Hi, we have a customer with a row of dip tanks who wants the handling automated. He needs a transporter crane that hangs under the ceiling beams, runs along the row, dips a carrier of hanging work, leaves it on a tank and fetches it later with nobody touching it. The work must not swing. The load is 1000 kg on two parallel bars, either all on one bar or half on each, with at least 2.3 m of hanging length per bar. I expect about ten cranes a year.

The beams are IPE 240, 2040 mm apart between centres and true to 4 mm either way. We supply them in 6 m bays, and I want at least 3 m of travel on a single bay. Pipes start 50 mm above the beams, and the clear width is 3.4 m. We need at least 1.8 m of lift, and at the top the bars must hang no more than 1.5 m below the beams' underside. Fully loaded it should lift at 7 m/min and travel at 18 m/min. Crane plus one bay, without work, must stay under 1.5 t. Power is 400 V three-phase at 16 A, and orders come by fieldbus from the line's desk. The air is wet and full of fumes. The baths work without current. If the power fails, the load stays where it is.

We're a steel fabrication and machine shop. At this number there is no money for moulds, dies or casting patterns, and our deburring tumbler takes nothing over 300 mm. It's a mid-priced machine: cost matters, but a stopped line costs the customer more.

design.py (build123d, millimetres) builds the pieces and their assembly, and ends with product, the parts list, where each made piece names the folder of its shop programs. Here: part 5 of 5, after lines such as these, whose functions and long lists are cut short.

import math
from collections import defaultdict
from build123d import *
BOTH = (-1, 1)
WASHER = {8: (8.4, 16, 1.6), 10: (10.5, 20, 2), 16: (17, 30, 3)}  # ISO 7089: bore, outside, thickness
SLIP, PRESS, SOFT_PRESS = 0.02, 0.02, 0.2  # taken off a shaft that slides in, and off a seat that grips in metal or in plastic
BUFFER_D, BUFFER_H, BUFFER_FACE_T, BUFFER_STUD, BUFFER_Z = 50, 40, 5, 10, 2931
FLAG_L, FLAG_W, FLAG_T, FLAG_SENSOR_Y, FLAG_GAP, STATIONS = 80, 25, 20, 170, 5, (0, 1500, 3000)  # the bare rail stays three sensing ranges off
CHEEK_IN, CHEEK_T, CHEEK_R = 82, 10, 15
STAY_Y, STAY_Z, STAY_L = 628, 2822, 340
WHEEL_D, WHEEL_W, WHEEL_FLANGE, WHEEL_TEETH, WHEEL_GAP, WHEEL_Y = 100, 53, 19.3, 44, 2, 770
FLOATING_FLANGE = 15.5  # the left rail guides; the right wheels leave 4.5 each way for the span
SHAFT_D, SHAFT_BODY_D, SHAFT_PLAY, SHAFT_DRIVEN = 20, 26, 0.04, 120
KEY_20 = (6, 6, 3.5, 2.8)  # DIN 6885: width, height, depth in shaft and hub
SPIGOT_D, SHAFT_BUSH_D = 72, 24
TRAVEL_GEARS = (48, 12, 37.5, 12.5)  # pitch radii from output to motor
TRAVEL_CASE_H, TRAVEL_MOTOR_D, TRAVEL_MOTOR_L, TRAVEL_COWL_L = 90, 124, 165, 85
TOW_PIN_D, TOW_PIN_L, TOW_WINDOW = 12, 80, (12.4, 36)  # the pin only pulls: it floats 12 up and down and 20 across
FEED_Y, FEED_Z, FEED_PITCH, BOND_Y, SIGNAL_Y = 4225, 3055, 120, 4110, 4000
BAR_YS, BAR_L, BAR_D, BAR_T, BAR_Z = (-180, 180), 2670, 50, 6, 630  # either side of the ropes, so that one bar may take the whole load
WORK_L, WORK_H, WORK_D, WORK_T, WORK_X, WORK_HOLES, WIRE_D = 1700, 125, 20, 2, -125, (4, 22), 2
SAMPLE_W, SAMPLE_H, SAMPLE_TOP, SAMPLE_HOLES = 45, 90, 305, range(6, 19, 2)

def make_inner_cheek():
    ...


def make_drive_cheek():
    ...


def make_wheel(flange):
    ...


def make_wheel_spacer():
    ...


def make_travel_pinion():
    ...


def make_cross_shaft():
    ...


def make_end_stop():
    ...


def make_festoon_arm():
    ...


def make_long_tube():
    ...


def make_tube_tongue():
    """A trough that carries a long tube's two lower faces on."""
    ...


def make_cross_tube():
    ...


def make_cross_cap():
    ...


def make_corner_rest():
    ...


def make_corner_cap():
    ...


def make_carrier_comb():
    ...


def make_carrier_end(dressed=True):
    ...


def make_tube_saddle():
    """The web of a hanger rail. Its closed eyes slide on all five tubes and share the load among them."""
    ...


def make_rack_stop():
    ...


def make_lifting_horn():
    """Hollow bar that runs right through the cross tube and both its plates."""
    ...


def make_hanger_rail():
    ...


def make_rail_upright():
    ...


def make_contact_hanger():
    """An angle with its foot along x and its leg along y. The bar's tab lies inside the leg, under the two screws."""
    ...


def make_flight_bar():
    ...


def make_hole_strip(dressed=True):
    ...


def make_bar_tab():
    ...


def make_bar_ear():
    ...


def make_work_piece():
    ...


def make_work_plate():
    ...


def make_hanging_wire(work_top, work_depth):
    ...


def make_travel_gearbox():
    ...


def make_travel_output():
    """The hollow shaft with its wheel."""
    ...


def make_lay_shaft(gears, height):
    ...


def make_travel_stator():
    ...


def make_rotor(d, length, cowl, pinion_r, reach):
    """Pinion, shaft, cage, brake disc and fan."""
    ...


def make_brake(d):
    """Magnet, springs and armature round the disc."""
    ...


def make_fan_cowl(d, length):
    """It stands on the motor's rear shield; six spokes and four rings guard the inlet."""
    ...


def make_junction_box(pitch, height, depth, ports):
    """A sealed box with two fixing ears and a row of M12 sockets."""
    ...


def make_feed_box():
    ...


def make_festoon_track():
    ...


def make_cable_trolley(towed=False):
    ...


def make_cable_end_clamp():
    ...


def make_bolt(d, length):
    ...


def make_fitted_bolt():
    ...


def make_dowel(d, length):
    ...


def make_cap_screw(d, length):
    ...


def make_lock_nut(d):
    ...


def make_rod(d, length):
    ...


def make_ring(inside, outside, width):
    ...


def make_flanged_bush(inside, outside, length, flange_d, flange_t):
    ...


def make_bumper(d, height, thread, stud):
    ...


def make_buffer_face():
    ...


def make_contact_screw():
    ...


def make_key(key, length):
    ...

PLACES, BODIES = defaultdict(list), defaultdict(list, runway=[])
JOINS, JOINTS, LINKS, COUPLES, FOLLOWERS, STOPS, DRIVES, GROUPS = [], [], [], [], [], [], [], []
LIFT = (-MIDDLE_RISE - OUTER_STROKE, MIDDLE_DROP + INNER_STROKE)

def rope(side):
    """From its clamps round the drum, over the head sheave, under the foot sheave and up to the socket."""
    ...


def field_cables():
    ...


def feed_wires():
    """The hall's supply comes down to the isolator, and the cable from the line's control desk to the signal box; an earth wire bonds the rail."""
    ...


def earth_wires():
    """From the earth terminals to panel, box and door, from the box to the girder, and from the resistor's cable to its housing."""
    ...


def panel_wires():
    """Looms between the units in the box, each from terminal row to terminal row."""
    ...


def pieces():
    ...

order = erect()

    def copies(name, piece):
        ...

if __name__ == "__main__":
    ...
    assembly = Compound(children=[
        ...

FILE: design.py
        *copies("Wheel", make_wheel(WHEEL_FLANGE)),  # Wheel
        *copies("Wheel spacer", make_wheel_spacer()),  # Wheel spacer
        *copies("Lock nut M16", make_lock_nut(16)),  # Lock nut M16
        *copies("Washer M16", make_ring(*WASHER[16])),  # Washer M16
        *copies("Bolt M16x40", make_fitted_bolt()),  # Bolt M16x40
        *copies("Shaft bush", make_flanged_bush(SHAFT_D, SHAFT_BUSH_D + 2 * PRESS, CHEEK_T, 30, 1.8)),  # Shaft bush
        *copies("Inner cheek", make_inner_cheek()),  # Inner cheek
        *copies("Drive cheek", make_drive_cheek()),  # Drive cheek
        *copies("Cross shaft", make_cross_shaft()),  # Cross shaft
        *copies("Key 6x14", make_key(KEY_20, 14)),  # Key 6x14
        *copies("Travel pinion", make_travel_pinion()),  # Travel pinion
        *copies("Key 6x50", make_key(KEY_20, 50)),  # Key 6x50
        *copies("Bolt M12x220", make_bolt(12, 220)),  # Bolt M12x220
        *copies("Lock nut M12", make_lock_nut(12)),  # Lock nut M12
        *copies("Gauge rod", make_rod(12, STAY_L)),  # Gauge rod
        *copies("Travel gearbox", make_travel_gearbox()),  # Travel gearbox
        *copies("Travel output", make_travel_output()),  # Travel output
        *copies("Travel lay shaft", make_lay_shaft(TRAVEL_GEARS, TRAVEL_CASE_H)),  # Travel lay shaft
        *copies("Travel stator", make_travel_stator()),  # Travel stator
        *copies("Travel rotor", make_rotor(TRAVEL_MOTOR_D, TRAVEL_MOTOR_L, TRAVEL_COWL_L, TRAVEL_GEARS[3], 44)),  # Travel rotor
        *copies("Travel brake", make_brake(TRAVEL_MOTOR_D)),  # Travel brake
        *copies("Travel cowl", make_fan_cowl(TRAVEL_MOTOR_D, TRAVEL_COWL_L)),  # Travel cowl
        *copies("Floating wheel", make_wheel(FLOATING_FLANGE)),  # Floating wheel
        *copies("End stop", make_end_stop()),  # End stop
        *copies("Buffer", make_bumper(BUFFER_D, BUFFER_H, 10, BUFFER_STUD)),  # Buffer
        *copies("Buffer face", make_buffer_face()),  # Buffer face
        *copies("Festoon arm", make_festoon_arm()),  # Festoon arm
        *copies("Festoon track", make_festoon_track()),  # Festoon track
        *copies("Tow trolley", make_cable_trolley(towed=True)),  # Tow trolley
        *copies("Cable trolley", make_cable_trolley()),  # Cable trolley
        *copies("Cable end clamp", make_cable_end_clamp()),  # Cable end clamp
        *copies("Tow pin", make_dowel(TOW_PIN_D, TOW_PIN_L)),  # Tow pin
        *copies("Signal box", make_junction_box(FEED_PITCH, 70, 50, 2)),  # Signal box
        *copies("Feed box", make_feed_box()),  # Feed box
        *copies("Carrier comb", make_carrier_comb()),  # Carrier comb
        *copies("Carrier end", make_carrier_end()),  # Carrier end
        *copies("Long tube", make_long_tube()),  # Long tube
        *copies("Tube tongue", make_tube_tongue()),  # Tube tongue
        *copies("Rack stop", make_rack_stop()),  # Rack stop
        *copies("Cross tube", make_cross_tube()),  # Cross tube
        *copies("Lifting horn", make_lifting_horn()),  # Lifting horn
        *copies("Cross cap", make_cross_cap()),  # Cross cap
        *copies("Corner rest", make_corner_rest()),  # Corner rest
        *copies("Corner cap", make_corner_cap()),  # Corner cap
        *copies("Tube saddle", make_tube_saddle()),  # Tube saddle
        *copies("Hanger rail", make_hanger_rail()),  # Hanger rail
        *copies("Rail upright", make_rail_upright()),  # Rail upright
        *copies("Contact screw", make_contact_screw()),  # Contact screw
        *copies("Copper hanger", make_contact_hanger()),  # Copper hanger
        *copies("Flight bar", make_flight_bar()),  # Flight bar
        *copies("Hole strip", make_hole_strip()),  # Hole strip
        *copies("Bar tab", make_bar_tab()),  # Bar tab
        *copies("Bar ear", make_bar_ear()),  # Bar ear
        *copies("Cap screw M8x25", make_cap_screw(8, 25)),  # Cap screw M8x25
        *copies("Washer M10", make_ring(*WASHER[10])),  # Washer M10
        *copies("Bolt M10x40", make_bolt(10, 40)),  # Bolt M10x40
        *copies("Lock nut M10", make_lock_nut(10)),  # Lock nut M10
        *copies("Brass hanger", make_contact_hanger()),  # Brass hanger
        *copies("Work plate", make_work_plate()),  # Work plate
        *copies("Work piece", make_work_piece()),  # Work piece
        *copies("Short hanging wire", make_hanging_wire(SAMPLE_TOP, WORK_T)),  # Short hanging wire
        *copies("Hanging wire", make_hanging_wire(WORK_H, WORK_D)),  # Hanging wire
    ])

    product = {
        "name": "Underslung 1000 kg transporter crane with telescopic masts",
        "yearly": 10,
        "pieces": pieces(),
        "bodies": dict(BODIES),
        "joins": JOINS,
        "joints": sorted(JOINTS, key=lambda joint: joint["type"] != "slide"),
        "stops": STOPS,
        "loops": LINKS,
        "couples": COUPLES,
        "followers": FOLLOWERS,
        "drives": DRIVES,
        "tools": [{"on": "Flight bar-1", "at": [0, BAR_YS[0], BAR_Z], "payload_kg": 1000}],
        # 400 V three-phase and earth, 16 A: the hall's supply > isolator in the feed box > black festoon cable (4 x 2.5 mm2) > terminals > breaker
        #   > main and safety contactors in series > hoist inverter (7.2 A, peak 11 A) and travel inverter (3.4 A, peak 5 A).
        # 24 V, 10 A: power supply behind the breaker > fuse block: 2 A to controller and monitors, 1 A to the sensor hub, 2 A to the heat exchanger,
        #   4 A through the safety relay to the brake board.
        # Earth: terminals > studs on panel, box and door; box > girder; a core of their own cables > motors and resistor housing; feed box > rail.
        # Hoist motor (6.1 A) and its brake (1.3 A), by the black cable of gland 1: hoist inverter; relays K1 (controller) and K3 (inverter's torque proof) in series.
        #   The controller reads their force-guided break contacts at every stop, and does not start again if one has stuck.
        #   The inverter works K3 by a volt-free contact, so the brake board sees 24 V only.
        # Hoist encoder and geared limit switch: hoist inverter's inputs, by gland 2.
        # Travel motors (1.1 A each), their thermistors and their brakes (0.8 A each): travel inverter, thermistor relay and relay K2, by glands 5 and 6.
        # Braking resistor: the hoist inverter's chopper, by gland 8; two more cores put its thermal switch in the stop chain.
        # Top switches, flag sensors, load cells and distance sensor: M12 leads to the sensor hub, then gland 7 to load monitor and controller.
        # Fieldbus and two stop channels: the line's control desk > signal box on the rail > teal festoon cable > gland 4 > controller and safety relay.
        # Stop button, in series with the line's floor buttons and gates: both channels of the safety relay.
        #   It drops the two contactors and the brake board's supply; the coils discharge into 39 V suppressors, and all three brakes close by their springs.
        # The baths work without current, so no lead goes to the carrier.
        "cables": [*[rope(s) for s in BOTH], *feed_wires(), *field_cables(), *panel_wires(), *earth_wires()],
        "order": order,
        "show": [{"move": {"lift": LIFT[0] + 40}, "seconds": 1.2}, {"move": {"travel": STATIONS[1]}, "seconds": 1.2},
                 {"move": {"lift": LIFT[1] - 15}, "seconds": 1.8}, {"move": {"lift": 0}, "seconds": 1.1}, {"move": {"travel": 0}, "seconds": 1.2}],
        "carries": [{"on": ["Flight bar-1", "Flight bar-2"], "newtons": 9810}],
        # Each cheek is clamped to its tube in the frame's jig, reamed with it for the fitted bolts, and match-marked.
        "tolerances": {"together": [["Carriage tube", cheek] for cheek in ("Outer cheek", "Inner cheek", "Drive cheek")]},
        "spec": {"grams": 1190000, "volts": 400},
        "stands": False,
        "mounted": ["Runway rail-1", "Runway rail-2"],
    }
